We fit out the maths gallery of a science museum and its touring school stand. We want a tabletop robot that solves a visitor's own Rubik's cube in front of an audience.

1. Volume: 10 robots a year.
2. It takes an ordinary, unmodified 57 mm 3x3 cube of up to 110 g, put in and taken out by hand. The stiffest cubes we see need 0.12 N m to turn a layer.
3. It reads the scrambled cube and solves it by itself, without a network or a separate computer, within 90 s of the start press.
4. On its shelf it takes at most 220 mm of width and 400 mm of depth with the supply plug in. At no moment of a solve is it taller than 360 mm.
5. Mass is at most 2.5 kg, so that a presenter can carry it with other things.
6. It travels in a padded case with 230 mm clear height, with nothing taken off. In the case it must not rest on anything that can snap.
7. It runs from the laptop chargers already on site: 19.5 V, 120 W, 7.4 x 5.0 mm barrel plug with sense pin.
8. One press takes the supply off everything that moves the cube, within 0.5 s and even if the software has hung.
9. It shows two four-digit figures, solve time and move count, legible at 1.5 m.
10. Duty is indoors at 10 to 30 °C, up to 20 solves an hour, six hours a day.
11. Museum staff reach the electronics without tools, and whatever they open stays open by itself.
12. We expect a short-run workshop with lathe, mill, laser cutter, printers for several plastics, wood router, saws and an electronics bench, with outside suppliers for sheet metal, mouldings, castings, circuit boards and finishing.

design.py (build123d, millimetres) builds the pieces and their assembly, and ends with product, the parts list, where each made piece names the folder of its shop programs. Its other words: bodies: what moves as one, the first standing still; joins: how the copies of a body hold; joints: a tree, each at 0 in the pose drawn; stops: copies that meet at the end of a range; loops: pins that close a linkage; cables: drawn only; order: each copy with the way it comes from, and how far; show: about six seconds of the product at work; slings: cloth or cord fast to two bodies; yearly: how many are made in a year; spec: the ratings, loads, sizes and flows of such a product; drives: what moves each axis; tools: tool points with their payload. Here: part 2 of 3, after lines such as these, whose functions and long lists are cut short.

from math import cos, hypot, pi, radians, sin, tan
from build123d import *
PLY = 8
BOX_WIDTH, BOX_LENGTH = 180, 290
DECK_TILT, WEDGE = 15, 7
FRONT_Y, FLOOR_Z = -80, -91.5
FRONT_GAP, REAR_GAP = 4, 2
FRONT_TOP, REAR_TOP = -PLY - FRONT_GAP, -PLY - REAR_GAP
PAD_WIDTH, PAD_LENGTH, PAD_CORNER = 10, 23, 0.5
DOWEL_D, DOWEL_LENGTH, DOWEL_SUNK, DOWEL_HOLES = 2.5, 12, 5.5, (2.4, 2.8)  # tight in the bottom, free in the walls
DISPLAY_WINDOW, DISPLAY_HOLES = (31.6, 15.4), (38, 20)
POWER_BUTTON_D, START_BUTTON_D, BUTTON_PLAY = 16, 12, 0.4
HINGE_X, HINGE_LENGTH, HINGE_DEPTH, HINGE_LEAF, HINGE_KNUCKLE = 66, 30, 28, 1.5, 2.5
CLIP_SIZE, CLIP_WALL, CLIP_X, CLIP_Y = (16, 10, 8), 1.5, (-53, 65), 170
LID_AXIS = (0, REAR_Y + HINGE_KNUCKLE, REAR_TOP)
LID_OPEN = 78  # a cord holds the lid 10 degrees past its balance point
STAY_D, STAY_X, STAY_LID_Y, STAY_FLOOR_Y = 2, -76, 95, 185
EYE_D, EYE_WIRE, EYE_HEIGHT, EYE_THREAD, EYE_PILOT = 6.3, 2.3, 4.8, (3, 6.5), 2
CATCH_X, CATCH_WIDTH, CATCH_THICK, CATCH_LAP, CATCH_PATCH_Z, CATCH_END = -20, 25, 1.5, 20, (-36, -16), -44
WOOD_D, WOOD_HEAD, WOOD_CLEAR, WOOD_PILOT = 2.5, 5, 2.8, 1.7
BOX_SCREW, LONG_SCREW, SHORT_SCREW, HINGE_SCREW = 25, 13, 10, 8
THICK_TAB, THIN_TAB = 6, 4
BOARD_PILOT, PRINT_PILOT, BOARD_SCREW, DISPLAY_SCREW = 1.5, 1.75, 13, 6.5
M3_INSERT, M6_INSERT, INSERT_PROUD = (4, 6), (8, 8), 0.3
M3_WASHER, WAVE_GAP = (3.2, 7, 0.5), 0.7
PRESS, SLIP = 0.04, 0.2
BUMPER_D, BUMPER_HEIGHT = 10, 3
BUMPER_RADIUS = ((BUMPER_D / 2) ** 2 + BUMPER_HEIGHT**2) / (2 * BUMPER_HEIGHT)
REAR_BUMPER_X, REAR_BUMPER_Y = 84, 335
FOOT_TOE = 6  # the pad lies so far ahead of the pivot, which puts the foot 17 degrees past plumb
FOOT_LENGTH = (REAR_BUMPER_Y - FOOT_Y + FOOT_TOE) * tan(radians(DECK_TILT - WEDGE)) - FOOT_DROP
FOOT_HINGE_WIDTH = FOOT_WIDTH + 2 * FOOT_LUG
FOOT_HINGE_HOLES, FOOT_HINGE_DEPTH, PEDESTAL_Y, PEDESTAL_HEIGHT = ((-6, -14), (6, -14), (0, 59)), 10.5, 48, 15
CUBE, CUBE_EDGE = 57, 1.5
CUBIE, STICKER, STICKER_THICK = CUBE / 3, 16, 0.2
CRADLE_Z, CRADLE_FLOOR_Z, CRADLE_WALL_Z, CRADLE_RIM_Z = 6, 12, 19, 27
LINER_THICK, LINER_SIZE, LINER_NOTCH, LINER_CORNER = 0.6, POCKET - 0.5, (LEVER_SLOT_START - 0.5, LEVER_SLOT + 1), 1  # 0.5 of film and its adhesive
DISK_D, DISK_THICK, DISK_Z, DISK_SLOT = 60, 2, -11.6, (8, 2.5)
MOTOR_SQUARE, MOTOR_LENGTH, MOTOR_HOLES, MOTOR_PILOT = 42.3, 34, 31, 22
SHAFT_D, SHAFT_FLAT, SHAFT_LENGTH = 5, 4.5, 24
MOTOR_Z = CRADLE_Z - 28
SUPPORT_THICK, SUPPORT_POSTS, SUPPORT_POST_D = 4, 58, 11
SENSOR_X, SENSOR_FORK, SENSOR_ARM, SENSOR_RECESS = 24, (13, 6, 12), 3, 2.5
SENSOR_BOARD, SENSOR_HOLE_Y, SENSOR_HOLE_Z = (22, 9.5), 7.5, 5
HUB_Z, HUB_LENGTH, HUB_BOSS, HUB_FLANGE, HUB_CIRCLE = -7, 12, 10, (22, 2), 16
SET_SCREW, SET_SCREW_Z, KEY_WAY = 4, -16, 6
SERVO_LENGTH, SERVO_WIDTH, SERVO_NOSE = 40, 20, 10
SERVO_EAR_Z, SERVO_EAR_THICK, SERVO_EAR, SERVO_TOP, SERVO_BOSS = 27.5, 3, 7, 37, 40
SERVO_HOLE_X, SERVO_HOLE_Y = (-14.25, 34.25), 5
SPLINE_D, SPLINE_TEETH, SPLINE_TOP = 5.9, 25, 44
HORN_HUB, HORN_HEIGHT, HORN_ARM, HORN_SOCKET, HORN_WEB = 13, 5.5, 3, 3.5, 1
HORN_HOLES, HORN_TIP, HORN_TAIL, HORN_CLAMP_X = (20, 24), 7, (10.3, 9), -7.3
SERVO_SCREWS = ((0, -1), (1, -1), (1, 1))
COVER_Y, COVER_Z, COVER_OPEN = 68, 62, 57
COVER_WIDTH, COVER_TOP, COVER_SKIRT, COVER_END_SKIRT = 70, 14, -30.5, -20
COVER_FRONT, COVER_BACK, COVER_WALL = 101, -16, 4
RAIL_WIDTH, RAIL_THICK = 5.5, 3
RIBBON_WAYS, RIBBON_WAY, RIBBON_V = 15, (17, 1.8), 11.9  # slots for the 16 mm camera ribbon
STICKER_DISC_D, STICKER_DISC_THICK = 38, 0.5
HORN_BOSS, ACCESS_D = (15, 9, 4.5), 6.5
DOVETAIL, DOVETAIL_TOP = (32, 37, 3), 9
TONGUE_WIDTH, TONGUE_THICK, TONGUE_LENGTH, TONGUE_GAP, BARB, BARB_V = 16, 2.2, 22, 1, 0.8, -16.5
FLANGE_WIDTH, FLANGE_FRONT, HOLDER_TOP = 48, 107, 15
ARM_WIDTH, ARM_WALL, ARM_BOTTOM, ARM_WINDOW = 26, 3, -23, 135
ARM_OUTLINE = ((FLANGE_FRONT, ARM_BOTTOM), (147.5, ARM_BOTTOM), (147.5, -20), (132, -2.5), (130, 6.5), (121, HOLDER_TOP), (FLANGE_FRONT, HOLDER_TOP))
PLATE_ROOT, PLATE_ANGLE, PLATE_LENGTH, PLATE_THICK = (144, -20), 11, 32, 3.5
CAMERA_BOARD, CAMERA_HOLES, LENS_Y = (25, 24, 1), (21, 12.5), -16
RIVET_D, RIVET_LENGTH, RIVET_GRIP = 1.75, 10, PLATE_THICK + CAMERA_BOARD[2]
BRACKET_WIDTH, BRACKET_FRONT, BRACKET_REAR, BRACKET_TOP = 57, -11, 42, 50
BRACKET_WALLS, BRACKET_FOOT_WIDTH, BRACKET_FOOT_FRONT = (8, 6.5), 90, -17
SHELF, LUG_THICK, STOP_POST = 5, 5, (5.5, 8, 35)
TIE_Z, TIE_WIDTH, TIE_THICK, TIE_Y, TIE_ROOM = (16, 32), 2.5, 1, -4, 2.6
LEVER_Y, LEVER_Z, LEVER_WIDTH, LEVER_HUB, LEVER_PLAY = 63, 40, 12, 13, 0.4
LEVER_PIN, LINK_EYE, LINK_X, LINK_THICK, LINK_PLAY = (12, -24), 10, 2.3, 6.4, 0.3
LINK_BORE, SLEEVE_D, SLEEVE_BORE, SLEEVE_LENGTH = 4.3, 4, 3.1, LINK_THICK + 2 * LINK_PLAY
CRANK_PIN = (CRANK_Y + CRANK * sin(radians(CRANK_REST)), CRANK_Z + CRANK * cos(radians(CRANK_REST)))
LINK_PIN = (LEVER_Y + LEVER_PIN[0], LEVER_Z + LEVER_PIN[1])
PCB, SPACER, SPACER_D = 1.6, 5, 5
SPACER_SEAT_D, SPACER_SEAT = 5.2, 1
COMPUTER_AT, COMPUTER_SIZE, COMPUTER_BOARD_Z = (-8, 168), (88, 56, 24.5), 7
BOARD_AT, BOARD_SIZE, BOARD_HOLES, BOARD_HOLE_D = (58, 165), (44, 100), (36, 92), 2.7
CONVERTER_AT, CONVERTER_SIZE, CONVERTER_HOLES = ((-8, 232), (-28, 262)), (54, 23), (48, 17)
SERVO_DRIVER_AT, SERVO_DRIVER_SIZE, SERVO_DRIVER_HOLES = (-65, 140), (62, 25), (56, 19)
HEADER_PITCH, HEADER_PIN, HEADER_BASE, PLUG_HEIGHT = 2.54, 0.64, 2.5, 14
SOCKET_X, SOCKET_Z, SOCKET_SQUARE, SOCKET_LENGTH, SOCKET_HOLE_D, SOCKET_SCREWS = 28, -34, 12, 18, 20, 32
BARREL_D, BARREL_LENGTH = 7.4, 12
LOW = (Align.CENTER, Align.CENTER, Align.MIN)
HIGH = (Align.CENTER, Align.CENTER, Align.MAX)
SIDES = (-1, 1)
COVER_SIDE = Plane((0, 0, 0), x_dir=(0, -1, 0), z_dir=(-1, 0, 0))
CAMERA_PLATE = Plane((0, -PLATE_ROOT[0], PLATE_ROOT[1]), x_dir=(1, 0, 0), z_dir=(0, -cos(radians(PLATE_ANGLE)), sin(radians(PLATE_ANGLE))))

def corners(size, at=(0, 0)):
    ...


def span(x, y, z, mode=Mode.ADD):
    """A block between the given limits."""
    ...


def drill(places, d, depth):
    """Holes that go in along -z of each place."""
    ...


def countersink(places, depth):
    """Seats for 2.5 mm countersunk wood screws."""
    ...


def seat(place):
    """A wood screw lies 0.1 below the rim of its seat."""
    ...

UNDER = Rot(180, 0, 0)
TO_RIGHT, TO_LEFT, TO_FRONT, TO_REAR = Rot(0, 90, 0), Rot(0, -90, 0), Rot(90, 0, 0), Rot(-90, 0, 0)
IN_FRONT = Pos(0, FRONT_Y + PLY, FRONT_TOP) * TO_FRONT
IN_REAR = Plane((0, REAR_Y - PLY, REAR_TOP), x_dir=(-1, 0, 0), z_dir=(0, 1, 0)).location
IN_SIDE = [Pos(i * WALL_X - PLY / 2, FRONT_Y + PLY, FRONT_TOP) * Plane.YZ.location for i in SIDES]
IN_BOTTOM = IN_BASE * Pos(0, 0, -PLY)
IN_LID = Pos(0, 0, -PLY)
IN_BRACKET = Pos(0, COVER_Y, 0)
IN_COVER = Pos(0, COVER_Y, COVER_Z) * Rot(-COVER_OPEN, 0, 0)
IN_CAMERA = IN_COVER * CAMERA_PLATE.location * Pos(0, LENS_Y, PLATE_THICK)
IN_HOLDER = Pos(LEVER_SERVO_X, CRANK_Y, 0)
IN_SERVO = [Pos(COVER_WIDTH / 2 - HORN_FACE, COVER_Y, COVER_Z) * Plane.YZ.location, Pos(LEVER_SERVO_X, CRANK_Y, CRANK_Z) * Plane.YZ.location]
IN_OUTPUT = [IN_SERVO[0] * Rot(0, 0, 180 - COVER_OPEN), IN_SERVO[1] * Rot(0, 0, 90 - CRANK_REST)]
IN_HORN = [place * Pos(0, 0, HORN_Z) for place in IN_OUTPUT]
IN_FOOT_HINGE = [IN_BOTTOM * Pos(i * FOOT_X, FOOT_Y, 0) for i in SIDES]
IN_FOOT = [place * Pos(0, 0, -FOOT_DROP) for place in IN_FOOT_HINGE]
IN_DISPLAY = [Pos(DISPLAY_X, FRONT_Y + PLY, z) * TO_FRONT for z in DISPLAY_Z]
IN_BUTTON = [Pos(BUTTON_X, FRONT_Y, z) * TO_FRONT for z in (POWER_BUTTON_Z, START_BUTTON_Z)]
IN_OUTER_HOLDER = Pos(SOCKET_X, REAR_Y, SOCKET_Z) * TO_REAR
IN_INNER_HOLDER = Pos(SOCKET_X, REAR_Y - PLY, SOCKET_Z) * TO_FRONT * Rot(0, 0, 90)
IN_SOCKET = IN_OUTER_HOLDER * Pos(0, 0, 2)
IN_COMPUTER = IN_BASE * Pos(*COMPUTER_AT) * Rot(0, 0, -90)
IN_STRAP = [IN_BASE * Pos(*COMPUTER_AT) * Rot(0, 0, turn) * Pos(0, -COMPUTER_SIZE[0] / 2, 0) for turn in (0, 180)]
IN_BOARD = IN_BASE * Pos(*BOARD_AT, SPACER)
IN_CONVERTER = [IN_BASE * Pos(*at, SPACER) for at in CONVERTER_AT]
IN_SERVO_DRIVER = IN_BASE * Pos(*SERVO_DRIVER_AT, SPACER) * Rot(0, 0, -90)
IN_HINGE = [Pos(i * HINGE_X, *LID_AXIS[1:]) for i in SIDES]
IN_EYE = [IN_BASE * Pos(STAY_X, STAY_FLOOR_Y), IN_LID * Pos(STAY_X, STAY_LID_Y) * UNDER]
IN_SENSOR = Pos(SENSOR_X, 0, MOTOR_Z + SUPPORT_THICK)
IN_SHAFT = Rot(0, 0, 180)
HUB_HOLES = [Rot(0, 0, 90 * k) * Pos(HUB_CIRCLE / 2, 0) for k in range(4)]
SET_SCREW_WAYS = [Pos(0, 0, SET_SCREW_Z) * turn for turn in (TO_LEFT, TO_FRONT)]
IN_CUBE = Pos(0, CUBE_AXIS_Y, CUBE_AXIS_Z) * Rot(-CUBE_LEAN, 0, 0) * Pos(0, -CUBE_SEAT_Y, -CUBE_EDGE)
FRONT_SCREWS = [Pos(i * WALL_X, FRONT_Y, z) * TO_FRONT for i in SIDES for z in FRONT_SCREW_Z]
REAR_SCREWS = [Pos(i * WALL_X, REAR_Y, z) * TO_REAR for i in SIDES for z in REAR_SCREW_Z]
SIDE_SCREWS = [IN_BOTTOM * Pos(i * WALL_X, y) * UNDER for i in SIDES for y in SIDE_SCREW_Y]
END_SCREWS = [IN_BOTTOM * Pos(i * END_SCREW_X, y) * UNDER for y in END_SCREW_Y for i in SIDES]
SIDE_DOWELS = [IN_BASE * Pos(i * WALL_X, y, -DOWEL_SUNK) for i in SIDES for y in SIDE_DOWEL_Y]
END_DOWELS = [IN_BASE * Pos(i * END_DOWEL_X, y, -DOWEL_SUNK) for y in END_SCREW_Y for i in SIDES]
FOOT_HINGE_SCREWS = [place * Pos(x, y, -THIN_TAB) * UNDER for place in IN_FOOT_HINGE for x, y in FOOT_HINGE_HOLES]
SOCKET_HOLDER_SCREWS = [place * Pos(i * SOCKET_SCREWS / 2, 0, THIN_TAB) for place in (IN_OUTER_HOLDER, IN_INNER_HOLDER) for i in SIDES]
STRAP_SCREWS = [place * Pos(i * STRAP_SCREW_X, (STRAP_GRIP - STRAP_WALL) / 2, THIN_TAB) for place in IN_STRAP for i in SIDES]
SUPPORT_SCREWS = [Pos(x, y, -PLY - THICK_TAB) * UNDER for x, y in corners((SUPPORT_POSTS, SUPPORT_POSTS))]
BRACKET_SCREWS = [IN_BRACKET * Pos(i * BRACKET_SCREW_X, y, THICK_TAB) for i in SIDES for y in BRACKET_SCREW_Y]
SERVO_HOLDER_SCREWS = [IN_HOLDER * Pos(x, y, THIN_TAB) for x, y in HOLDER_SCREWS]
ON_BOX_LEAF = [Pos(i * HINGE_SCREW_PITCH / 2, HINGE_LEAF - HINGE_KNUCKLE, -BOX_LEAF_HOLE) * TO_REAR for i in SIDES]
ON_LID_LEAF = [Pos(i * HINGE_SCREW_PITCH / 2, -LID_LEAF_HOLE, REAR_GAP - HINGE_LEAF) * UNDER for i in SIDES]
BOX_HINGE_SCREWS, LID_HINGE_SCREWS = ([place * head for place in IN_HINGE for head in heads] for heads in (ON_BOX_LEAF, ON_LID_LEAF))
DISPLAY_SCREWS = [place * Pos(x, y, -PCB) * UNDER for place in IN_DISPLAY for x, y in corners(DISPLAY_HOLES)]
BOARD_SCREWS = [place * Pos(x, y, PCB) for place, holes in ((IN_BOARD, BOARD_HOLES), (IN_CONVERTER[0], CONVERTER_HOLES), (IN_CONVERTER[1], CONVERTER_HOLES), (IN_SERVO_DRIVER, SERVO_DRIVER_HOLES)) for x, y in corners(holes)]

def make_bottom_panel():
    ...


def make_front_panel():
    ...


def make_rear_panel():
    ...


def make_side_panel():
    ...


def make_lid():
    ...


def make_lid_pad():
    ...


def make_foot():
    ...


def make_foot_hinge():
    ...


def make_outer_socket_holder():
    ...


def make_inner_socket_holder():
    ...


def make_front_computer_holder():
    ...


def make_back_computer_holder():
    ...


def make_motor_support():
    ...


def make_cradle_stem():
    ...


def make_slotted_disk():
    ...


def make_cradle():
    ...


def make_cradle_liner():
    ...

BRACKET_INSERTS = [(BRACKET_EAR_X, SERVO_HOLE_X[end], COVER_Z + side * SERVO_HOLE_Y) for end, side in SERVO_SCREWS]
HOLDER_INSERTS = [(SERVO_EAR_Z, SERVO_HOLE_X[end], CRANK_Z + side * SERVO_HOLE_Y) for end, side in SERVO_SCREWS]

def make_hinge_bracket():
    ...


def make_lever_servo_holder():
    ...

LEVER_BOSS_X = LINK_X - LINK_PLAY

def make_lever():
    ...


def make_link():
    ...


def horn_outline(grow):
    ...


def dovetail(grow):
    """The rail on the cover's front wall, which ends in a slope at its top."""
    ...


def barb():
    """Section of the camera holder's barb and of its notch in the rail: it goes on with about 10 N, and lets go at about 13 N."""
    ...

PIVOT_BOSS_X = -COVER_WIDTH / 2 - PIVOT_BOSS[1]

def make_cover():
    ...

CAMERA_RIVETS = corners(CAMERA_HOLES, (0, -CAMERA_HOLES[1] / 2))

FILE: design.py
def make_camera_holder():
    with BuildPart() as holder:
        span((-FLANGE_WIDTH / 2, FLANGE_WIDTH / 2), (-FLANGE_FRONT, -COVER_FRONT), (COVER_END_SKIRT, HOLDER_TOP))
        fillet(holder.edges().filter_by(Axis.Z).group_by(Axis.Y)[0], 2)
        with BuildSketch(COVER_SIDE) as arm:
            Polygon(*ARM_OUTLINE, align=None)
            fillet(arm.vertices().filter_by_position(Axis.X, FLANGE_FRONT + 1, ARM_WINDOW), 4)
        extrude(amount=ARM_WIDTH / 2, both=True)
        # channel for the ribbon, open to the cube's side at its end
        channel = (ARM_WALL - ARM_WIDTH / 2, ARM_WIDTH / 2 - ARM_WALL)
        span(channel, (-ARM_OUTLINE[1][0], -FLANGE_FRONT), (ARM_BOTTOM + ARM_WALL, HOLDER_TOP), Mode.SUBTRACT)
        span(channel, (-ARM_OUTLINE[1][0], -ARM_WINDOW), (ARM_BOTTOM, 0), Mode.SUBTRACT)
        span((-RIBBON_WAY[0] / 2, RIBBON_WAY[0] / 2), (-FLANGE_FRONT, -COVER_FRONT), (RIBBON_V - RIBBON_WAY[1] / 2, RIBBON_V + RIBBON_WAY[1] / 2), Mode.SUBTRACT)
        # plate for the 25 x 24 camera board
        with BuildSketch(CAMERA_PLATE) as plate:
            Rectangle(ARM_WIDTH, PLATE_LENGTH, align=(Align.CENTER, Align.MAX))
            fillet(plate.vertices().group_by(Axis.Y)[0], 2)
            with Locations((0, LENS_Y - 4)):
                RectangleRounded(9.5, 17.5, 0.5, mode=Mode.SUBTRACT)
            with Locations(*[(x, y + LENS_Y) for x, y in CAMERA_RIVETS]):
                Circle(1, mode=Mode.SUBTRACT)
        extrude(amount=PLATE_THICK)
        add(dovetail(SLIP), mode=Mode.SUBTRACT)
        # springy tongue in the groove's floor
        floor, half, root = -COVER_FRONT - DOVETAIL[2] - SLIP, TONGUE_WIDTH / 2, BARB_V + TONGUE_LENGTH
        span((-half - TONGUE_GAP, half + TONGUE_GAP), (-FLANGE_FRONT, floor), (COVER_END_SKIRT, root), Mode.SUBTRACT)
        span((-half, half), (floor - TONGUE_THICK, floor), (BARB_V - 2, root))
        extrude(barb(), half, both=True)
    return holder.part


def make_ribbon_sticker():
    with BuildPart() as sticker:
        Cylinder(STICKER_DISC_D / 2, STICKER_DISC_THICK, align=LOW)
    return sticker.part


def make_driver_board():
    with BuildPart() as board:
        with BuildSketch():
            Rectangle(*BOARD_SIZE)
            with Locations(*corners(BOARD_HOLES)):
                Circle(BOARD_HOLE_D / 2, mode=Mode.SUBTRACT)
        extrude(amount=PCB)
    return board.part


# ---------------------------------------------------------------- bought units


def make_stepper_case():
    with BuildPart() as case:
        for top, high, corner in ((0, 8, 4), (-8, MOTOR_LENGTH - 17, 6), (9 - MOTOR_LENGTH, 9, 4)):
            with BuildSketch(Plane.XY.offset(top)) as section:
                Rectangle(MOTOR_SQUARE, MOTOR_SQUARE)
                chamfer(section.vertices(), corner)
            extrude(amount=-high)
        Cylinder(MOTOR_PILOT / 2, 2, align=LOW)
        drill([(0, 0, 2)], SHAFT_D + 0.06, MOTOR_LENGTH)
        drill(corners((MOTOR_HOLES, MOTOR_HOLES)), 3, 5.5)
        # keyed socket for the lead
        span((-8, 8), (MOTOR_SQUARE / 2, MOTOR_SQUARE / 2 + 6), (-MOTOR_LENGTH, 8 - MOTOR_LENGTH))
        span((-6.5, 6.5), (MOTOR_SQUARE / 2 + 1, MOTOR_SQUARE / 2 + 6), (1.8 - MOTOR_LENGTH, 6.2 - MOTOR_LENGTH), Mode.SUBTRACT)
    return case.part


def make_stepper_shaft():
    with BuildPart() as shaft:
        with Locations((0, 0, SHAFT_LENGTH)):
            Cylinder(SHAFT_D / 2, SHAFT_LENGTH + MOTOR_LENGTH - 2.1, align=HIGH)
        chamfer(shaft.edges().group_by(Axis.Z)[-1], 0.3)
        span((SHAFT_FLAT - SHAFT_D / 2, SHAFT_D), (-SHAFT_D, SHAFT_D), (4, SHAFT_LENGTH), Mode.SUBTRACT)
    return shaft.part


def make_flange_hub():
    with BuildPart() as hub:
        Cylinder(HUB_FLANGE[0] / 2, HUB_FLANGE[1], align=HIGH)
        Cylinder(HUB_BOSS / 2, HUB_LENGTH, align=HIGH)
        drill([(0, 0, 0)], SHAFT_D + 0.02, HUB_LENGTH)
        chamfer(hub.edges().group_by(Axis.Z)[0], 0.3)
        drill(HUB_HOLES, 3.2, HUB_FLANGE[1])
        drill([Pos(0, 0, -HUB_Z) * place * Pos(0, 0, HUB_BOSS / 2) for place in SET_SCREW_WAYS], 3, HUB_BOSS / 2)
    return hub.part


def make_servo_case():
    body, half = (-SERVO_NOSE, SERVO_LENGTH - SERVO_NOSE), SERVO_WIDTH / 2
    with BuildPart() as case:
        span(body, (-half, half), (0, SERVO_TOP))
        fillet(case.edges().filter_by(Axis.Z), 1.5)
        chamfer(case.edges().group_by(Axis.Z)[-1], 1)
        span((body[0] - SERVO_EAR, body[1] + SERVO_EAR), (0.7 - half, half - 0.7), (SERVO_EAR_Z, SERVO_EAR_Z + SERVO_EAR_THICK))
        span((body[0] - 5, body[1] + 5), (-0.8, 0.8), (SERVO_EAR_Z, SERVO_EAR_Z + SERVO_EAR_THICK + 1.5))
        with Locations((0, 0, SERVO_TOP)):
            Cylinder(half - 1.5, 1.5, align=LOW)
            Cylinder(6, SERVO_BOSS - SERVO_TOP, align=LOW)
        # seams of the three-part case, the recesses of its four screws, and the lead's grommet
        for z in (7, 24):
            for i in SIDES:
                span((body[0] + 2, body[1] - 2), (i * (half - 0.2), i * half), (z, z + 0.3), Mode.SUBTRACT)
        drill([Pos(x, y) * UNDER for x, y in corners((34, 14), (sum(body) / 2, 0))], 3.6, 1)
        span((body[0] - 2, body[0]), (-3.2, 3.2), (2, 6))
        drill([(x, i * SERVO_HOLE_Y, SERVO_TOP) for x in SERVO_HOLE_X for i in SIDES], 4.2, SERVO_TOP - SERVO_EAR_Z)
        drill([(0, 0, SERVO_BOSS)], SPLINE_D + 0.16, 8.1)
    return case.part


def spline():
    with BuildSketch() as teeth:
        steps = [(SPLINE_D / 2 - 0.25 * (k % 2), radians(180 * k / SPLINE_TEETH)) for k in range(2 * SPLINE_TEETH)]
        Polygon(*[(r * cos(a), r * sin(a)) for r, a in steps], align=None)
    return teeth.sketch


def make_servo_output():
    with BuildPart() as output:
        with Locations((0, 0, SERVO_BOSS)):
            Cylinder(SPLINE_D / 2 + 0.05, 8, align=HIGH)
        extrude(Pos(0, 0, SERVO_BOSS) * spline(), SPLINE_TOP - SERVO_BOSS)
        drill([(0, 0, SPLINE_TOP)], 3, 5)
    return output.part


def make_servo_horn():
    with BuildPart() as horn:
        extrude(horn_outline(0), HORN_HEIGHT)
        span((HORN_HUB / 2, 30), (-6, 6), (0, HORN_HEIGHT - HORN_ARM), Mode.SUBTRACT)
        extrude(spline(), HORN_SOCKET, mode=Mode.SUBTRACT)
        drill([(0, 0, HORN_HEIGHT)], 3.2, HORN_HEIGHT)
        drill([(0, 0, HORN_HEIGHT)], 6.2, HORN_HEIGHT - HORN_SOCKET - HORN_WEB)
        drill([(x, 0, HORN_HEIGHT) for x in HORN_HOLES], 3, HORN_ARM)
        span((-HORN_TAIL[0], 0), (-0.4, 0.4), (0, HORN_HEIGHT), Mode.SUBTRACT)
        clamp = Pos(HORN_CLAMP_X, HORN_TAIL[1] / 2, HORN_HEIGHT / 2) * TO_REAR
        drill([clamp], 2.5, HORN_TAIL[1])
        drill([clamp], 2.8, HORN_TAIL[1] / 2)
    return horn.part


def make_camera():
    with BuildPart() as camera:
        with Locations((0, -2.5)):
            Box(*CAMERA_BOARD, align=LOW)
        Box(8.5, 8.5, 3, align=HIGH)
        Cylinder(3.6, 5, align=HIGH)
        drill([Pos(0, 0, -5) * UNDER], 2.5, 0.5)
        span((-4, 4), (-12, -4), (-1.5, 0))
        span((-9, 9), (4, 9.5), (0, CAMERA_BOARD[2] + 2.6))
        span((-8.2, 8.2), (6, 9.5), (CAMERA_BOARD[2] + 0.6, CAMERA_BOARD[2] + 2), Mode.SUBTRACT)
        drill([(x, y, CAMERA_BOARD[2]) for x, y in CAMERA_RIVETS], 2, CAMERA_BOARD[2])
    return camera.part


def make_camera_rivet():
    """A length of filament, with a head formed hot at each end."""
    with BuildPart() as rivet:
        Cylinder(RIVET_D / 2, RIVET_GRIP, align=HIGH)
        with Locations(Pos(0, 0, 0), Pos(0, 0, -RIVET_GRIP) * UNDER):
            Cone(1.6, 1.3, 1, align=LOW)
    return rivet.part


def make_photo_switch():
    length, width, high = SENSOR_FORK
    with BuildPart() as switch:
        span((0, length), (-width / 2, width / 2), (0, high))
        span((0, length - 3), (-width / 2, width / 2), (SENSOR_ARM, high - SENSOR_ARM), Mode.SUBTRACT)
        span((length, length + PCB), (-SENSOR_BOARD[0] / 2, SENSOR_BOARD[0] / 2), (0, SENSOR_BOARD[1]))
        drill([Pos(length + PCB, i * SENSOR_HOLE_Y, SENSOR_HOLE_Z) * TO_RIGHT for i in SIDES], 2.6, PCB)
        span((length + PCB, length + 8), (-5, 5), (2, 8))
        span((length + 3, length + 8), (-4, 4), (3, 7), Mode.SUBTRACT)
    return switch.part


def make_display():
    with BuildPart() as display:
        Box(42, 24, PCB, align=HIGH)
        Box(30, 14, PLY - 1.5, align=LOW)
        drill(corners(DISPLAY_HOLES), 2.4, PCB)
        # seven segments for each of the four digits, and the colon between the pairs
        with BuildSketch(Plane.XY.offset(PLY - 1.5)):
            with GridLocations(7.4, 0, 4, 1):
                with GridLocations(0, 4.6, 1, 3):
                    Rectangle(3.2, 1)
                with GridLocations(4.6, 4.6, 2, 2):
                    Rectangle(1, 3.8)
            with GridLocations(0, 4, 1, 2):
                Circle(0.5)
        extrude(amount=-0.4, mode=Mode.SUBTRACT)
        # driver chip and keyed socket on the back
        span((-10, 3), (-4, 4), (-PCB - 2, -PCB))
        span((14, 20), (-6, 6), (-PCB - 7, -PCB))
        span((15, 19), (-5, 5), (-PCB - 7, -PCB - 2), Mode.SUBTRACT)
    return display.part


def make_power_button():
    with BuildPart() as button:
        Cylinder(9, 2, align=LOW)
        chamfer(button.edges().group_by(Axis.Z)[-1], 1.2)
        Cylinder(POWER_BUTTON_D / 2, 18, align=HIGH)
        Cylinder(6.5, 26, align=HIGH)
        # ring of the lamp round the push face
        with BuildSketch(Plane.XY.offset(2)):
            Circle(6.2)
            Circle(5, mode=Mode.SUBTRACT)
        extrude(amount=-0.6, mode=Mode.SUBTRACT)
        with Locations(*[(x, y, -26) for x, y in corners((6, 5))]):
            Box(2.8, 0.5, 6, align=HIGH)
    return button.part


def make_start_button():
    with BuildPart() as button:
        Cylinder(8, 3, align=LOW)
        chamfer(button.edges().group_by(Axis.Z)[-1], 1)
        Cylinder(5, 7, align=LOW)
        fillet(button.edges().group_by(Axis.Z)[-1], 1.5)
        Cylinder(START_BUTTON_D / 2, 15, align=HIGH)
        Cylinder(5, 20, align=HIGH)
        with Locations(*[(0, i * 2.5, -20) for i in SIDES]):
            Box(2.8, 0.5, 6, align=HIGH)
    return button.part


def hexagon_nut(d, flats, high):
    with BuildPart() as nut:
        with BuildSketch():
            RegularPolygon(flats / 2, 6, major_radius=False)
            Circle(d / 2, mode=Mode.SUBTRACT)
        extrude(amount=high)
    return nut.part


def make_power_socket():
    with BuildPart() as socket:
        Box(SOCKET_SQUARE, SOCKET_SQUARE, SOCKET_LENGTH, align=HIGH)
        drill([(0, 0, 0)], BARREL_D, BARREL_LENGTH - 2)
        with Locations(*[(0, y, -SOCKET_LENGTH) for y in (-3.5, 0, 3.5)]):
            Box(2.5, 0.5, 6, align=HIGH)
    return socket.part


def make_supply_plug():
    with BuildPart() as plug:
        Cylinder(6, 20, align=LOW)
        fillet(plug.edges().group_by(Axis.Z)[-1], 2)
        with Locations((0, 0, 20)):
            Cone(4, 3, 8, align=LOW)
        Cylinder(BARREL_D / 2, BARREL_LENGTH, align=HIGH)
        drill([Pos(0, 0, -BARREL_LENGTH) * UNDER], 5, 9)
    return plug.part


def make_ferrite_sleeve():
    with BuildPart() as sleeve:
        Cylinder(10, 36)
        fillet(sleeve.edges().filter_by(GeomType.CIRCLE), 5)
        Cylinder(2.75, 36, mode=Mode.SUBTRACT)
    return sleeve.part


COMPUTER_HOLES = corners((58, 49), (-10, 0))  # Raspberry Pi mounting holes
USB_C = (8.2, 6.5, 2.4)  # shell of a USB-C plug
USB_C_X, CAMERA_PORT, GPIO_PORT = -31.3, (2.5, -16.5), (-10, 24.5)


def make_computer_board():
    top = COMPUTER_BOARD_Z + PCB
    with BuildPart() as board:
        with BuildSketch(Plane.XY.offset(COMPUTER_BOARD_Z)):
            RectangleRounded(85, 56, 3)
            with Locations(*COMPUTER_HOLES):
                Circle(1.35, mode=Mode.SUBTRACT)
        extrude(amount=PCB)
        end = COMPUTER_SIZE[0] / 2
        for y, wide, high, deep in ((17.7, 16, 13.5, 21), (-1, 13.5, COMPUTER_SIZE[2] - top, 17), (-19, 13.5, COMPUTER_SIZE[2] - top, 17)):
            span((end - deep, end), (y - wide / 2, y + wide / 2), (top, top + high))
            span((end - 10, end), (y - wide / 2 + 1, y + wide / 2 - 1), (top + 1.5, top + high - 1.5), Mode.SUBTRACT)
        for x, wide in ((USB_C_X, 9), (-16.5, 7), (-3.5, 6)):
            span((x - wide / 2, x + wide / 2), (-28, -20.5), (top, top + 3.2))
        with Locations((USB_C_X, -28, top + 1.6)):
            Box(*USB_C, align=(Align.CENTER, Align.MIN, Align.CENTER), mode=Mode.SUBTRACT)
        span((-17, -2), (-3, 12), (top, top + 3.4))
        with Locations((*CAMERA_PORT, top)):
            Box(4, 21, 5.5, align=LOW)
        with Locations((*CAMERA_PORT, top + 2)):
            Box(1.4, 16.4, 5, align=LOW, mode=Mode.SUBTRACT)
        with Locations((*GPIO_PORT, top)):
            Box(20 * HEADER_PITCH, 2 * HEADER_PITCH, HEADER_BASE, align=LOW)
            with GridLocations(HEADER_PITCH, HEADER_PITCH, 20, 2):
                Box(HEADER_PIN, HEADER_PIN, 8.5, align=LOW)
        span((-end, -30), (-5.5, 5.5), (COMPUTER_BOARD_Z - 1.2, COMPUTER_BOARD_Z))
    return board.part


def make_computer_case():
    length, width, high = COMPUTER_SIZE
    top = COMPUTER_BOARD_Z + PCB
    with BuildPart() as case:
        Box(length, width, 5, align=LOW)
        span((-length / 2, 22), (-width / 2, width / 2), (top + 3.4, high))
        fillet(case.edges().filter_by(Axis.Z), 2)
        with Locations(*COMPUTER_HOLES):
            Cylinder(2.5, COMPUTER_BOARD_Z, align=LOW)
            Cylinder(1.25, high, align=LOW)
        with Locations(*[(x, y, top) for x, y in COMPUTER_HOLES]):
            Cylinder(2.5, 4, align=LOW)
        # ways to the pin header and the camera port
        span((GPIO_PORT[0] - 26, GPIO_PORT[0] + 26), (GPIO_PORT[1] - 3.5, width / 2), (top, high), Mode.SUBTRACT)
        span((CAMERA_PORT[0] - 3, CAMERA_PORT[0] + 3), (-width / 2, CAMERA_PORT[1] + 11), (top, high), Mode.SUBTRACT)
        # fins, and two 25 mm fans
        for y in (-22, -17, -12):
            span((-36, 16), (y - 1.2, y + 1.2), (high - 8, high), Mode.SUBTRACT)
        with BuildSketch(Plane.XY.offset(high)):
            with Locations((-24, 7.5), (2, 7.5)):
                Circle(11.7)
                Circle(5, mode=Mode.SUBTRACT)
                with PolarLocations(7.8, 7):
                    Rectangle(6.6, 1.6, rotation=20, mode=Mode.SUBTRACT)
        extrude(amount=-7, mode=Mode.SUBTRACT)
    return case.part


def make_usb_connector():
    with BuildPart() as connector:
        Box(USB_C[0] + PRESS, USB_C[1], USB_C[2] + PRESS, align=(Align.CENTER, Align.MIN, Align.CENTER))
        span((-4.5, 4.5), (-8, 0), (-3, 3))
        span((-7, 7), (-26, -8), (-4, 6))
        drill([(i * 2.5, -22, 6) for i in SIDES], 3, 1.5)
        drill([(i * 2.5, -14, 6) for i in SIDES], 0.7, 4)
        drill([Pos(i * 2.5, -26, 0) * TO_FRONT for i in SIDES], 2.6, 4)
    return connector.part


def make_capacitor():
    with BuildPart() as capacitor:
        Cylinder(4, 12, align=LOW)
        fillet(capacitor.edges().filter_by(GeomType.CIRCLE), 0.6)
        with Locations(*[(i * 2.5, 0) for i in SIDES]):
            Cylinder(0.3, 3, align=HIGH)
    return capacitor.part


def make_converter():
    length, width = CONVERTER_SIZE
    with BuildPart() as converter:
        Box(length, width, PCB, align=LOW)
        for i in SIDES:
            span((i * (length / 2 - 7.5), i * length / 2), (-5, 5), (PCB, PCB + 10))
            drill([(i * (length / 2 - 3.7), j * 2.5, PCB + 10) for j in SIDES], 3.2, 1.5)
            drill([Pos(i * length / 2, j * 2.5, PCB + 3.5) * (TO_RIGHT if i > 0 else TO_LEFT) for j in SIDES], 2.6, 4)
        with Locations((-14.5, 0, PCB), (14.5, 0, PCB)):
            Cylinder(4, 11, align=LOW)
        with Locations((-3, -3, PCB + 3)):
            Torus(4.3, 3.1)
        span((-8, 1.5), (6, 10.5), (PCB, PCB + 10))
        span((4.8, 10), (-10, 0), (PCB, PCB + 4.5))
        drill([(x, y, PCB) for x, y in corners(CONVERTER_HOLES)], 2.8, PCB)
    return converter.part


SERVO_CHANNEL_Y, SERVO_CHANNELS = -8, (-5.5 * HEADER_PITCH, -8.5 * HEADER_PITCH)


def make_servo_driver():
    with BuildPart() as driver:
        with BuildSketch():
            RectangleRounded(*SERVO_DRIVER_SIZE, 3)
            with Locations(*corners(SERVO_DRIVER_HOLES)):
                Circle(1.25, mode=Mode.SUBTRACT)
        extrude(amount=PCB)
        # sixteen three-pin channels in four blocks
        with Locations(*[(i * x * HEADER_PITCH, SERVO_CHANNEL_Y, PCB) for i in SIDES for x in (2.5, 7)]):
            Box(4 * HEADER_PITCH, 3 * HEADER_PITCH, HEADER_BASE, align=LOW)
            with GridLocations(HEADER_PITCH, HEADER_PITCH, 4, 3):
                Box(HEADER_PIN, HEADER_PIN, 8.5, align=LOW)
        span((-5, 5), (-2.5, 2.5), (PCB, PCB + 1.2))
        span((-5, 5), (4.5, 12), (PCB, PCB + 10))
        drill([Pos(i * 2.5, 12, PCB + 3.5) * TO_REAR for i in SIDES], 2.6, 4)
        with Locations((-15, 6.5, PCB)):
            Cylinder(4, 11, align=LOW)
        span((25, 30.5), (-6.5, 6.5), (PCB, PCB + 7))
        span((25.8, 29.7), (-5.7, 5.7), (PCB + 2, PCB + 7), Mode.SUBTRACT)
    return driver.part


def header_plug(columns, rows):
    with BuildPart() as plug:
        Box(columns * HEADER_PITCH - 0.1, rows * HEADER_PITCH - 0.1, PLUG_HEIGHT, align=LOW)
        with GridLocations(HEADER_PITCH, HEADER_PITCH, columns, rows):
            Box(HEADER_PIN - PRESS, HEADER_PIN - PRESS, 7, align=LOW, mode=Mode.SUBTRACT)
    return plug.part


def bush(bore, outer, length):
    """A spacer, a sleeve or a heat-set insert."""
    with BuildPart() as tube:
        Cylinder(outer / 2, length, align=HIGH)
        Cylinder(bore / 2, length, align=HIGH, mode=Mode.SUBTRACT)
    return tube.part


def make_bumper():
    with BuildPart() as bumper:
        with Locations((0, 0, BUMPER_RADIUS - BUMPER_HEIGHT)):
            Sphere(BUMPER_RADIUS)
        split(bisect_by=Plane.XY, keep=Keep.BOTTOM)
    return bumper.part


def make_box_leaf():
    half, face = HINGE_LENGTH / 2, HINGE_LEAF - HINGE_KNUCKLE
    with BuildPart() as leaf:
        span((-half, half), (-HINGE_KNUCKLE, face), (-HINGE_DEPTH, 0))
        Cylinder(HINGE_KNUCKLE, HINGE_LENGTH, rotation=(0, 90, 0))
        span((-5.1, 5.1), (-3, 3), (-HINGE_KNUCKLE - 0.2, 3), Mode.SUBTRACT)
        Cylinder(1, HINGE_LENGTH, rotation=(0, 90, 0))
        countersink(ON_BOX_LEAF, HINGE_LEAF)
    return leaf.part


def make_lid_leaf():
    half = HINGE_LENGTH / 2
    with BuildPart() as leaf:
        span((-half, half), (-HINGE_DEPTH, -HINGE_KNUCKLE - 0.2), (REAR_GAP - HINGE_LEAF, REAR_GAP))
        span((-5, 5), (-HINGE_DEPTH, 0), (REAR_GAP - HINGE_LEAF, REAR_GAP))
        Cylinder(HINGE_KNUCKLE, 10, rotation=(0, 90, 0))
        Cylinder(1.03, 10, rotation=(0, 90, 0), mode=Mode.SUBTRACT)
        countersink(ON_LID_LEAF, HINGE_LEAF)
    return leaf.part


def make_screw_eye():
    r, length = EYE_THREAD[0] / 2, EYE_THREAD[1]
    with BuildPart() as eye:
        with BuildSketch(Plane.XZ):
            Polygon((0, -length), (0.2, -length), (r, 2 - length), (r, 0), (1.1, 0.4), (1.1, EYE_HEIGHT - EYE_D / 2), (0, EYE_HEIGHT - EYE_D / 2), align=None)
        revolve(axis=Axis.Z)
        with Locations(Pos(0, 0, EYE_HEIGHT) * TO_FRONT * Rot(0, 0, 45)):
            Torus(EYE_D / 2, EYE_WIRE / 2)
    return eye.part


def make_lid_stay():
    """A cord that is tied to both eyes, and lies in a bight while the lid is shut."""
    low, high = ((place * Pos(0, 0, EYE_HEIGHT + EYE_D / 2)).position for place in IN_EYE)
    taut = ((Pos(LID_AXIS) * Rot(-LID_OPEN, 0, 0) * Pos(high - Vector(LID_AXIS))).position - low).length
    knot, bight = (EYE_WIRE + STAY_D) / 2 + 0.1, (high.Z - low.Z) / 2
    turn = (taut - pi * bight + low.Y + high.Y) / 2
    with BuildPart() as cord:
        with BuildLine(Plane.YZ) as path:
            Line((low.Y + knot, low.Z), (turn, low.Z))
            ThreePointArc((turn, low.Z), (turn + bight, low.Z + bight), (turn, high.Z))
            Line((turn, high.Z), (high.Y + knot, high.Z))
        with BuildSketch(Plane((0, low.Y + knot, low.Z), z_dir=(0, 1, 0))):
            Circle(STAY_D / 2)
        sweep(path=path.line)
        with Locations(*[Pos(0, end.Y, end.Z) * TO_RIGHT for end in (low, high)]):
            Torus(knot, STAY_D / 2 + 0.1)
    return cord.part


def make_catch_strap():
    """Loop tape that is stuck on the lid, hangs over its front edge, and is folded there glue to glue."""
    half, back = CATCH_WIDTH / 2, FRONT_Y - CATCH_THICK
    with BuildPart() as strap:
        span((-half, half), (back - 2 * CATCH_THICK, FRONT_Y + CATCH_LAP), (0, CATCH_THICK))
        span((-half, half), (back - 2 * CATCH_THICK, back), (CATCH_END, CATCH_THICK))
    return strap.part


def make_catch_patch():
    """Hook tape on the front panel, which the strap is pressed on."""
    with BuildPart() as patch:
        span((-CATCH_WIDTH / 2, CATCH_WIDTH / 2), (FRONT_Y - CATCH_THICK, FRONT_Y), CATCH_PATCH_Z)
    return patch.part


def make_cable_clip():
    width, length, high = CLIP_SIZE
    with BuildPart() as clip:
        Box(width, length, high, align=HIGH)
        fillet(clip.edges().filter_by(Axis.Y).group_by(Axis.Z)[0], CLIP_WALL)
        with Locations((0, 0, -CLIP_WALL)):
            Box(width - 2 * CLIP_WALL, length, high - 2 * CLIP_WALL, align=HIGH, mode=Mode.SUBTRACT)
            Box(1, length, high, align=HIGH, mode=Mode.SUBTRACT)
    return clip.part


def make_cable_tie():
    inside = (BRACKET_WIDTH / 2 - BRACKET_WALLS[1] - TIE_ROOM, BRACKET_WIDTH / 2)
    with BuildPart() as tie:
        span((inside[0] - TIE_THICK, inside[1] + TIE_THICK), (BRACKET_FRONT - TIE_THICK, TIE_Y), (-TIE_WIDTH / 2, TIE_WIDTH / 2))
        fillet(tie.edges().filter_by(Axis.Z), TIE_THICK)
        span(inside, (BRACKET_FRONT, TIE_Y - TIE_THICK), (-TIE_WIDTH, TIE_WIDTH), Mode.SUBTRACT)
        span((inside[0], inside[0] + TIE_ROOM), (TIE_Y - TIE_THICK, TIE_Y + 3), (-2, 2))
    return tie.part


# Stickers of the cube: the faces' places, and which of them lie on the lowest layer
CUBE_FACES = {"front": TO_FRONT, "right": TO_RIGHT, "back": TO_REAR, "left": TO_LEFT, "top": Rot(0, 0, 0), "bottom": UNDER}
STICKERS = [(face, Pos(0, 0, CUBE / 2) * turn * Pos(i * CUBIE, j * CUBIE, CUBE / 2)) for face, turn in CUBE_FACES.items() for i in (-1, 0, 1) for j in (-1, 0, 1)]
UPPER_COLOURS = {"front": "White", "right": "Red", "back": "Yellow", "left": "Orange", "top": "Blue"}
LOWER_COLOURS = {"front": "Yellow", "right": "Orange", "back": "White", "left": "Red", "bottom": "Green"}


def on_lowest(place):
    return place.position.Z < CUBIE


def stickers_of(colour):
    return [place for face, place in STICKERS if (LOWER_COLOURS if on_lowest(place) else UPPER_COLOURS)[face] == colour]


def make_cube_sticker():
    with BuildPart() as sticker:
        with BuildSketch():
            RectangleRounded(STICKER, STICKER, 1.5)
        extrude(amount=-STICKER_THICK)
    return sticker.part


def cube_layers(lowest):
    """The lowest layer of the cube, or the two above it, which turn on its core."""
    with BuildPart() as layers:
        span((-CUBE / 2, CUBE / 2), (-CUBE / 2, CUBE / 2), (0, CUBIE - 0.05) if lowest else (CUBIE + 0.05, CUBE))
        fillet(layers.edges().filter_by(Axis.Z) + layers.edges().group_by(Axis.Z)[0 if lowest else -1], CUBE_EDGE)
        with Locations(*[place for _, place in STICKERS if on_lowest(place) == lowest]):
            add(make_cube_sticker(), mode=Mode.SUBTRACT)
        with Locations((0, 0, CUBIE - 1)):
            Cylinder(4 if lowest else 4.05, CUBIE if lowest else CUBIE + 0.1, align=LOW, mode=Mode.ADD if lowest else Mode.SUBTRACT)
    return layers.part


# ---------------------------------------------------------------- standard parts


def cap_screw(d, length):
    """ISO 4762."""
    head, key = {2.5: (4.5, 2), 3: (5.5, 2.5), 5: (8.5, 4), 6: (10, 5)}[d]
    with BuildPart() as screw:
        Cylinder(head / 2, d, align=LOW)
        chamfer(screw.edges().group_by(Axis.Z)[-1], d / 12)
        Cylinder(d / 2, length, align=HIGH)
        chamfer(screw.edges().group_by(Axis.Z)[0], 0.12 * d)
        with BuildSketch(Plane.XY.offset(d)):
            RegularPolygon(key / 2, 6, major_radius=False)
        extrude(amount=-0.55 * d, mode=Mode.SUBTRACT)
    return screw.part


def set_screw(length):
    """ISO 4026, M3."""
    with BuildPart() as screw:
        Cylinder(1.5, length, align=HIGH)
        chamfer(screw.edges().group_by(Axis.Z)[0], 0.36)
        with BuildSketch():
            RegularPolygon(0.75, 6, major_radius=False)
        extrude(amount=-2, mode=Mode.SUBTRACT)
    return screw.part


def plain_washer():
    """ISO 7089, M3; the DIN 137 wave washer has the same sizes when it is pressed flat."""
    bore, outer, thick = M3_WASHER
    with BuildPart() as washer:
        Cylinder(outer / 2, thick, align=LOW)
        drill([(0, 0, thick)], bore, thick)
    return washer.part


def dowel_pin():
    """ISO 2338."""
    with BuildPart() as pin:
        Cylinder(DOWEL_D / 2, DOWEL_LENGTH, align=LOW)
        chamfer(pin.edges().filter_by(GeomType.CIRCLE), 0.3)
    return pin.part


def cross_screw(profile, top, recess):
    with BuildPart() as screw:
        with BuildSketch(Plane.XZ):
            Polygon(*profile, align=None)
        revolve(axis=Axis.Z)
        with Locations((0, 0, top)):
            for turn in (0, 90):
                Box(recess, 0.6, 1, rotation=(0, 0, turn), align=HIGH, mode=Mode.SUBTRACT)
    return screw.part


def wood_screw(length):
    r = WOOD_D / 2
    return cross_screw([(0, -length), (0.1, -length), (r, 3 - length), (r, -r), (WOOD_HEAD / 2, 0), (0, 0)], 0, 2.6)


def tapping_screw(length):
    return cross_screw([(0, -length), (0.2, -length), (1.1, 1.76 - length), (1.1, 0), (2.1, 0), (2.1, 1.06), (1.4, 1.83), (0, 1.83)], 1.83, 2.2)


def pan_screw(length):
    """ISO 7045, M3."""
    return cross_screw([(0, -length), (1.15, -length), (1.5, 0.36 - length), (1.5, 0), (2.8, 0), (2.8, 1.08), (1.6, 2.4), (0, 2.4)], 2.4, 2.8)


def lock_nut(d):
    """ISO 7040."""
    flats, high, whole = {3: (5.5, 2.4, 4), 5: (8, 4.7, 6.2)}[d]
    with BuildPart() as nut:
        add(hexagon_nut(d, flats, high))
        with Locations((0, 0, high)):
            Cone(0.47 * flats, 0.4 * flats, whole - high, align=LOW)
        drill([(0, 0, whole)], d, whole)
    return nut.part


# ---------------------------------------------------------------- assembly

TILTED = Rot(-DECK_TILT, 0, 0)
REAR_BUMPER_CENTRE = TILTED * IN_BOTTOM * Pos(0, REAR_BUMPER_Y, BUMPER_RADIUS - BUMPER_HEIGHT)
DECK = Pos(0, 0, BUMPER_RADIUS - REAR_BUMPER_CENTRE.position.Z) * TILTED
IN_LINK = Plane((LINK_X, *LINK_PIN), x_dir=(0, CRANK_PIN[0] - LINK_PIN[0], CRANK_PIN[1] - LINK_PIN[1]), z_dir=(1, 0, 0)).location
LINK_SCREW_X = LEVER_BOSS_X + SLEEVE_LENGTH
LEVER_BOLT_X = LEVER_WIDTH / 2 + LEVER_PLAY + LUG_THICK
ON_FOOT_BOLT = [place * Rot(0, -90 * i, 0) * Pos(0, 0, FOOT_HINGE_WIDTH / 2 + M3_WASHER[2]) for i, place in zip(SIDES, IN_FOOT)]
IN_USB = IN_COMPUTER * Pos(USB_C_X, -COMPUTER_SIZE[1] / 2, COMPUTER_BOARD_Z + PCB + 1.6)
IN_GPIO_PLUG = IN_COMPUTER * Pos(*GPIO_PORT, COMPUTER_BOARD_Z + PCB + HEADER_BASE)
IN_SERVO_PLUG = [IN_SERVO_DRIVER * Pos(x, SERVO_CHANNEL_Y, PCB + HEADER_BASE) for x in SERVO_CHANNELS]
IN_PLUG = IN_OUTER_HOLDER * Pos(0, 0, THIN_TAB)
FERRITE_AT, FERRITE_WAY = (99, 244, -38.5), (1, -0.15, -0.2)
IN_FERRITE = Plane(FERRITE_AT, z_dir=FERRITE_WAY).location
BUMPERS = [IN_BOTTOM * Pos(i * REAR_BUMPER_X, REAR_BUMPER_Y) for i in SIDES] + [place * Pos(0, PEDESTAL_Y, -PEDESTAL_HEIGHT) for place in IN_FOOT_HINGE] + [place * Pos(0, -FOOT_TOE, -FOOT_LENGTH) for place in IN_FOOT]

if __name__ == "__main__":
    box_screw, long_screw, short_screw, hinge_screw = (wood_screw(length) for length in (BOX_SCREW, LONG_SCREW, SHORT_SCREW, HINGE_SCREW))
    dowel, washer, screw_eye, hub_set_screw = dowel_pin(), plain_washer(), make_screw_eye(), set_screw(SET_SCREW)
    side_panel, lid_pad, foot, foot_hinge, bumper = make_side_panel(), make_lid_pad(), make_foot(), make_foot_hinge(), make_bumper()
    servo_case, servo_output, servo_horn = make_servo_case(), make_servo_output(), make_servo_horn()
    box_leaf, lid_leaf, display, converter, spacer = make_box_leaf(), make_lid_leaf(), make_display(), make_converter(), bush(2.6, SPACER_D, SPACER + SPACER_SEAT)

    rivet, cable_tie, cable_clip, sticker, servo_plug = make_camera_rivet(), make_cable_tie(), make_cable_clip(), make_cube_sticker(), header_plug(1, 3)
    m3x8, m3x10, m3x30, m3_nut, clamp_screw, centre_screw = cap_screw(3, 8), cap_screw(3, 10), cap_screw(3, 30), lock_nut(3), cap_screw(2.5, 8), pan_screw(4)
    board_screw, display_screw, m3_insert, sleeve = tapping_screw(BOARD_SCREW), tapping_screw(DISPLAY_SCREW), bush(3, *M3_INSERT), bush(SLEEVE_BORE, SLEEVE_D, SLEEVE_LENGTH)
    assembly = Compound(children=[
        DECK * IN_BOTTOM * make_bottom_panel(),  # Bottom panel-1
        DECK * IN_FRONT * make_front_panel(),  # Front panel-1
        DECK * IN_REAR * make_rear_panel(),  # Rear panel-1
        *[DECK * place * side_panel for place in IN_SIDE],  # Side panel
        *[DECK * seat(place) * box_screw for place in FRONT_SCREWS + REAR_SCREWS + SIDE_SCREWS + END_SCREWS],  # Box screw
        *[DECK * place * dowel for place in SIDE_DOWELS + END_DOWELS],  # Panel dowel
        *[DECK * Pos(i * (BOX_WIDTH - PAD_WIDTH) / 2, FRONT_Y + PAD_LENGTH / 2, FRONT_TOP) * lid_pad for i in SIDES],  # Lid pad
        *[DECK * place * foot_hinge for place in IN_FOOT_HINGE],  # Foot hinge
        *[DECK * seat(place) * short_screw for place in FOOT_HINGE_SCREWS],  # Foot hinge screw
        *[DECK * place * foot for place in IN_FOOT],  # Foot
        *[DECK * place * Rot(0, 90 * i, 0) * Pos(0, 0, FOOT_HINGE_WIDTH / 2) * m3x30 for i, place in zip(SIDES, IN_FOOT)],  # Foot bolt
        *[DECK * place * Pos(0, 0, -M3_WASHER[2]) * washer for place in ON_FOOT_BOLT],  # Foot washer
        *[DECK * place * washer for place in ON_FOOT_BOLT],  # Foot wave washer
        *[DECK * place * Pos(0, 0, WAVE_GAP) * m3_nut for place in ON_FOOT_BOLT],  # Foot nut
        *[DECK * place * bumper for place in BUMPERS],  # Rubber pad
        *[DECK * place * display for place in IN_DISPLAY],  # Display
        *[DECK * place * display_screw for place in DISPLAY_SCREWS],  # Display screw
        DECK * IN_BUTTON[0] * make_power_button(),  # Power button-1
        DECK * IN_BUTTON[0] * Pos(0, 0, -PLY) * UNDER * hexagon_nut(POWER_BUTTON_D, 19, 3),  # Power button nut-1
        DECK * IN_BUTTON[1] * make_start_button(),  # Start and stop button-1
        DECK * IN_BUTTON[1] * Pos(0, 0, -PLY) * UNDER * hexagon_nut(START_BUTTON_D, 15, 3),  # Start button nut-1
        DECK * IN_OUTER_HOLDER * make_outer_socket_holder(),  # Outer socket holder-1
        DECK * IN_INNER_HOLDER * make_inner_socket_holder(),  # Inner socket holder-1
        *[DECK * seat(place) * short_screw for place in SOCKET_HOLDER_SCREWS],  # Socket holder screw
        DECK * IN_SOCKET * make_power_socket(),  # Power socket-1
        DECK * IN_PLUG * make_supply_plug(),  # Supply plug-1
        DECK * IN_FERRITE * make_ferrite_sleeve(),  # Ferrite sleeve-1
        DECK * IN_COMPUTER * make_computer_case(),  # Computer case-1
        DECK * IN_COMPUTER * make_computer_board(),  # Computer board-1
        DECK * IN_STRAP[0] * make_front_computer_holder(),  # Front computer holder-1
        DECK * IN_STRAP[1] * make_back_computer_holder(),  # Back computer holder-1
        *[DECK * seat(place) * short_screw for place in STRAP_SCREWS],  # Computer holder screw
        DECK * IN_USB * make_usb_connector(),  # USB-C screw connector-1
        DECK * IN_USB * Pos(0, -14, 6) * make_capacitor(),  # Capacitor-1
        DECK * IN_GPIO_PLUG * header_plug(20, 2),  # Computer plug-1
        DECK * IN_BOARD * make_driver_board(),  # Driver board-1
        *[DECK * place * converter for place in IN_CONVERTER],  # Converter
        DECK * IN_SERVO_DRIVER * make_servo_driver(),  # Servo driver-1
        *[DECK * place * servo_plug for place in IN_SERVO_PLUG],  # Servo plug
        *[DECK * place * Pos(0, 0, -PCB) * spacer for place in BOARD_SCREWS],  # Spacer
        *[DECK * place * board_screw for place in BOARD_SCREWS],  # Board screw
        *[DECK * place * box_leaf for place in IN_HINGE],  # Hinge box leaf
        *[DECK * place * lid_leaf for place in IN_HINGE],  # Hinge lid leaf
        *[DECK * seat(place) * hinge_screw for place in BOX_HINGE_SCREWS],  # Box leaf screw
        *[DECK * seat(place) * hinge_screw for place in LID_HINGE_SCREWS],  # Lid leaf screw
        DECK * IN_LID * make_lid(),  # Lid-1
        *[DECK * place * screw_eye for place in IN_EYE],  # Stay eye
        DECK * Pos(STAY_X, 0, 0) * make_lid_stay(),  # Lid stay cord-1
        DECK * Pos(CATCH_X, 0, 0) * make_catch_strap(),  # Catch strap-1
        DECK * Pos(CATCH_X, 0, 0) * make_catch_patch(),  # Catch patch-1
        *[DECK * IN_LID * Pos(x, CLIP_Y) * cable_clip for x in CLIP_X],  # Cable clip
        DECK * Pos(0, 0, MOTOR_Z) * make_motor_support(),  # Motor support-1
        *[DECK * seat(place) * long_screw for place in SUPPORT_SCREWS],  # Support screw
        DECK * Pos(0, 0, MOTOR_Z) * make_stepper_case(),  # Stepper motor-1
        DECK * Pos(0, 0, MOTOR_Z) * IN_SHAFT * make_stepper_shaft(),  # Stepper shaft-1
        *[DECK * Pos(x, y, MOTOR_Z + SUPPORT_THICK) * m3x8 for x, y in corners((MOTOR_HOLES, MOTOR_HOLES))],  # Motor screw
        DECK * IN_SENSOR * make_photo_switch(),  # Home photo switch-1
        *[DECK * IN_SENSOR * Pos(SENSOR_FORK[0] + PCB, i * SENSOR_HOLE_Y, SENSOR_HOLE_Z) * TO_RIGHT * display_screw for i in SIDES],  # Photo switch screw
        DECK * Pos(0, 0, HUB_Z) * make_flange_hub(),  # Flange hub-1
        *[DECK * place * Pos(0, 0, tip + SET_SCREW) * hub_set_screw for place, tip in zip(SET_SCREW_WAYS, (SHAFT_FLAT - SHAFT_D / 2, SHAFT_D / 2))],  # Hub set screw
        *[DECK * place * Pos(0, 0, HUB_Z - HUB_FLANGE[1]) * UNDER * m3x8 for place in HUB_HOLES],  # Hub screw
        *[DECK * place * Pos(0, 0, HUB_Z) * UNDER * m3_insert for place in HUB_HOLES],  # Stem insert
        DECK * Pos(0, 0, DISK_Z) * make_slotted_disk(),  # Slotted disk-1
        DECK * Pos(0, 0, HUB_Z) * make_cradle_stem(),  # Cradle stem-1
        DECK * Pos(0, 0, CRADLE_Z) * make_cradle(),  # Cradle-1
        DECK * Pos(0, 0, CRADLE_FLOOR_Z - LINER_THICK) * make_cradle_liner(),  # Cradle liner-1
        DECK * IN_BRACKET * make_hinge_bracket(),  # Hinge bracket-1
        *[DECK * seat(place) * long_screw for place in BRACKET_SCREWS],  # Bracket screw
        *[DECK * IN_BRACKET * Pos(0, 0, z) * cable_tie for z in TIE_Z],  # Cable tie
        DECK * IN_HOLDER * make_lever_servo_holder(),  # Lever servo holder-1
        *[DECK * seat(place) * short_screw for place in SERVO_HOLDER_SCREWS],  # Servo holder screw
        *[DECK * place * Pos(at) * TO_RIGHT * m3_insert for place, inserts in ((IN_BRACKET, BRACKET_INSERTS), (IN_HOLDER, HOLDER_INSERTS)) for at in inserts],  # Servo insert
        *[DECK * place * servo_case for place in IN_SERVO],  # Servo case
        *[DECK * place * servo_output for place in IN_OUTPUT],  # Servo output
        *[DECK * place * Pos(SERVO_HOLE_X[end], side * SERVO_HOLE_Y, SERVO_EAR_Z + SERVO_EAR_THICK) * m3x10 for place in IN_SERVO for end, side in SERVO_SCREWS],  # Servo screw
        *[DECK * place * servo_horn for place in IN_HORN],  # Servo horn
        *[DECK * place * Pos(0, 0, HORN_SOCKET + HORN_WEB) * centre_screw for place in IN_HORN],  # Horn centre screw
        *[DECK * place * Pos(HORN_CLAMP_X, HORN_TAIL[1] / 2, HORN_HEIGHT / 2) * TO_REAR * clamp_screw for place in IN_HORN],  # Horn clamp screw
        DECK * Pos(0, LEVER_Y, LEVER_Z) * make_lever(),  # Lever-1
        DECK * Pos(LEVER_BOSS_X, *LINK_PIN) * TO_RIGHT * m3_insert,  # Lever insert-1
        DECK * Pos(LEVER_BOLT_X, LEVER_Y, LEVER_Z) * TO_RIGHT * cap_screw(5, 30),  # Lever bolt-1
        DECK * Pos(-LEVER_BOLT_X, LEVER_Y, LEVER_Z) * TO_LEFT * lock_nut(5),  # Lever nut-1
        DECK * IN_LINK * make_link(),  # Link-1
        *[DECK * Pos(LINK_SCREW_X, *pin) * TO_RIGHT * sleeve for pin in (LINK_PIN, CRANK_PIN)],  # Link sleeve
        DECK * Pos(LINK_SCREW_X, *LINK_PIN) * TO_RIGHT * cap_screw(3, 16),  # Link screw-1
        DECK * Pos(LINK_SCREW_X, *CRANK_PIN) * TO_RIGHT * m3x10,  # Crank screw-1
        DECK * IN_COVER * make_cover(),  # Cover-1
        DECK * IN_COVER * Pos(COVER_WIDTH / 2 + HORN_BOSS[2], -HORN_HOLES[1], 0) * TO_RIGHT * m3x10,  # Cover horn screw-1
        DECK * IN_COVER * Pos(PIVOT_BOSS_X - INSERT_PROUD, 0, 0) * TO_LEFT * bush(6, *M6_INSERT),  # Cover insert-1
        DECK * IN_COVER * Pos(PIVOT_BOSS_X - INSERT_PROUD, 0, 0) * TO_LEFT * cap_screw(6, 16),  # Cover pivot bolt-1
        DECK * IN_COVER * Pos(0, -COVER_Y, COVER_TOP - RAIL_THICK - STICKER_DISC_THICK) * make_ribbon_sticker(),  # Ribbon sticker-1
        DECK * IN_COVER * make_camera_holder(),  # Camera holder-1
        DECK * IN_CAMERA * make_camera(),  # Camera-1
        *[DECK * IN_CAMERA * Pos(x, y, CAMERA_BOARD[2]) * rivet for x, y in CAMERA_RIVETS],  # Camera rivet
        DECK * IN_CUBE * cube_layers(True),  # Cube lowest layer-1
        DECK * IN_CUBE * cube_layers(False),  # Cube upper layers-1
        *[DECK * IN_CUBE * place * sticker for place in stickers_of("White")],  # White sticker
        *[DECK * IN_CUBE * place * sticker for place in stickers_of("Yellow")],  # Yellow sticker
        *[DECK * IN_CUBE * place * sticker for place in stickers_of("Red")],  # Red sticker
        *[DECK * IN_CUBE * place * sticker for place in stickers_of("Orange")],  # Orange sticker
        *[DECK * IN_CUBE * place * sticker for place in stickers_of("Blue")],  # Blue sticker
        *[DECK * IN_CUBE * place * sticker for place in stickers_of("Green")],  # Green sticker
    ])


# ---------------------------------------------------------------- product


def point(*at, frame=Location()):
    return [round(v, 3) for v in (DECK * frame * Pos(*at)).position]


def way(*along, frame=Location()):
    return [round(v, 5) for v in (DECK * frame * Pos(*along)).position - (DECK * frame).position]


def copies(name, first, last=None):
    return [f"{name}-{k}" for k in (range(first, last + 1) if last else range(1, first + 1))]


def printed(folder, **more):
    return {"folder": folder, "material": "PETG", "finish": "#262626 plastic", **more}


def panel(folder, finish):
    return {"folder": folder, "material": "plywood", "finish": finish}


def unit(name, finish, material, grams, **more):
    return {"bought": name, "finish": finish, "material": material, "grams": grams, **more}


def tapped(d, pitch, start, end, male=False):
    return {"male": male, "d": d, "pitch": pitch, "from": list(start), "to": list(end)}


STEPPER = "NEMA 17 stepper motor 42 x 34, 1.8 deg, 1.3 A, 0.28 N m"
SERVO = "standard servo 40 x 20, metal gears 275:1, potentiometer, 180 deg, 6 V 2.5 A, 1.9 N m"
COMPUTER = "Raspberry Pi 4 B 2 GB, 5 V 7 W, with 32 GB card, in aluminium case with two fans"
HINGE = "steel back-flap hinge 30 x 56 x 1.5"
PUZZLE = "3x3 puzzle cube 57 mm"
VENEER, BIRCH = "cherry", "maple"
STICKER_FINISH = {"White": "#dfe3f5", "Yellow": "#d8d832", "Red": "#b4232d", "Orange": "#ee6e28", "Blue": "#1e50b4", "Green": "#14642d"}
LOWEST_STICKERS, UPPER_STICKERS = ([f"{colour} sticker-{k}" for colour in STICKER_FINISH for k, place in enumerate(stickers_of(colour), 1) if on_lowest(place) == lowest] for lowest in (True, False))

PIECES = {
    "Bottom panel": panel("bottom_panel", BIRCH),
    "Front panel": panel("front_panel", VENEER),
    "Rear panel": panel("rear_panel", VENEER),
    "Side panel": panel("side_panel", VENEER),
    "Lid": panel("lid", BIRCH),
    "Lid pad": {"folder": "lid_pad", "material": "felt", "finish": "#e4e4e4 felt"},
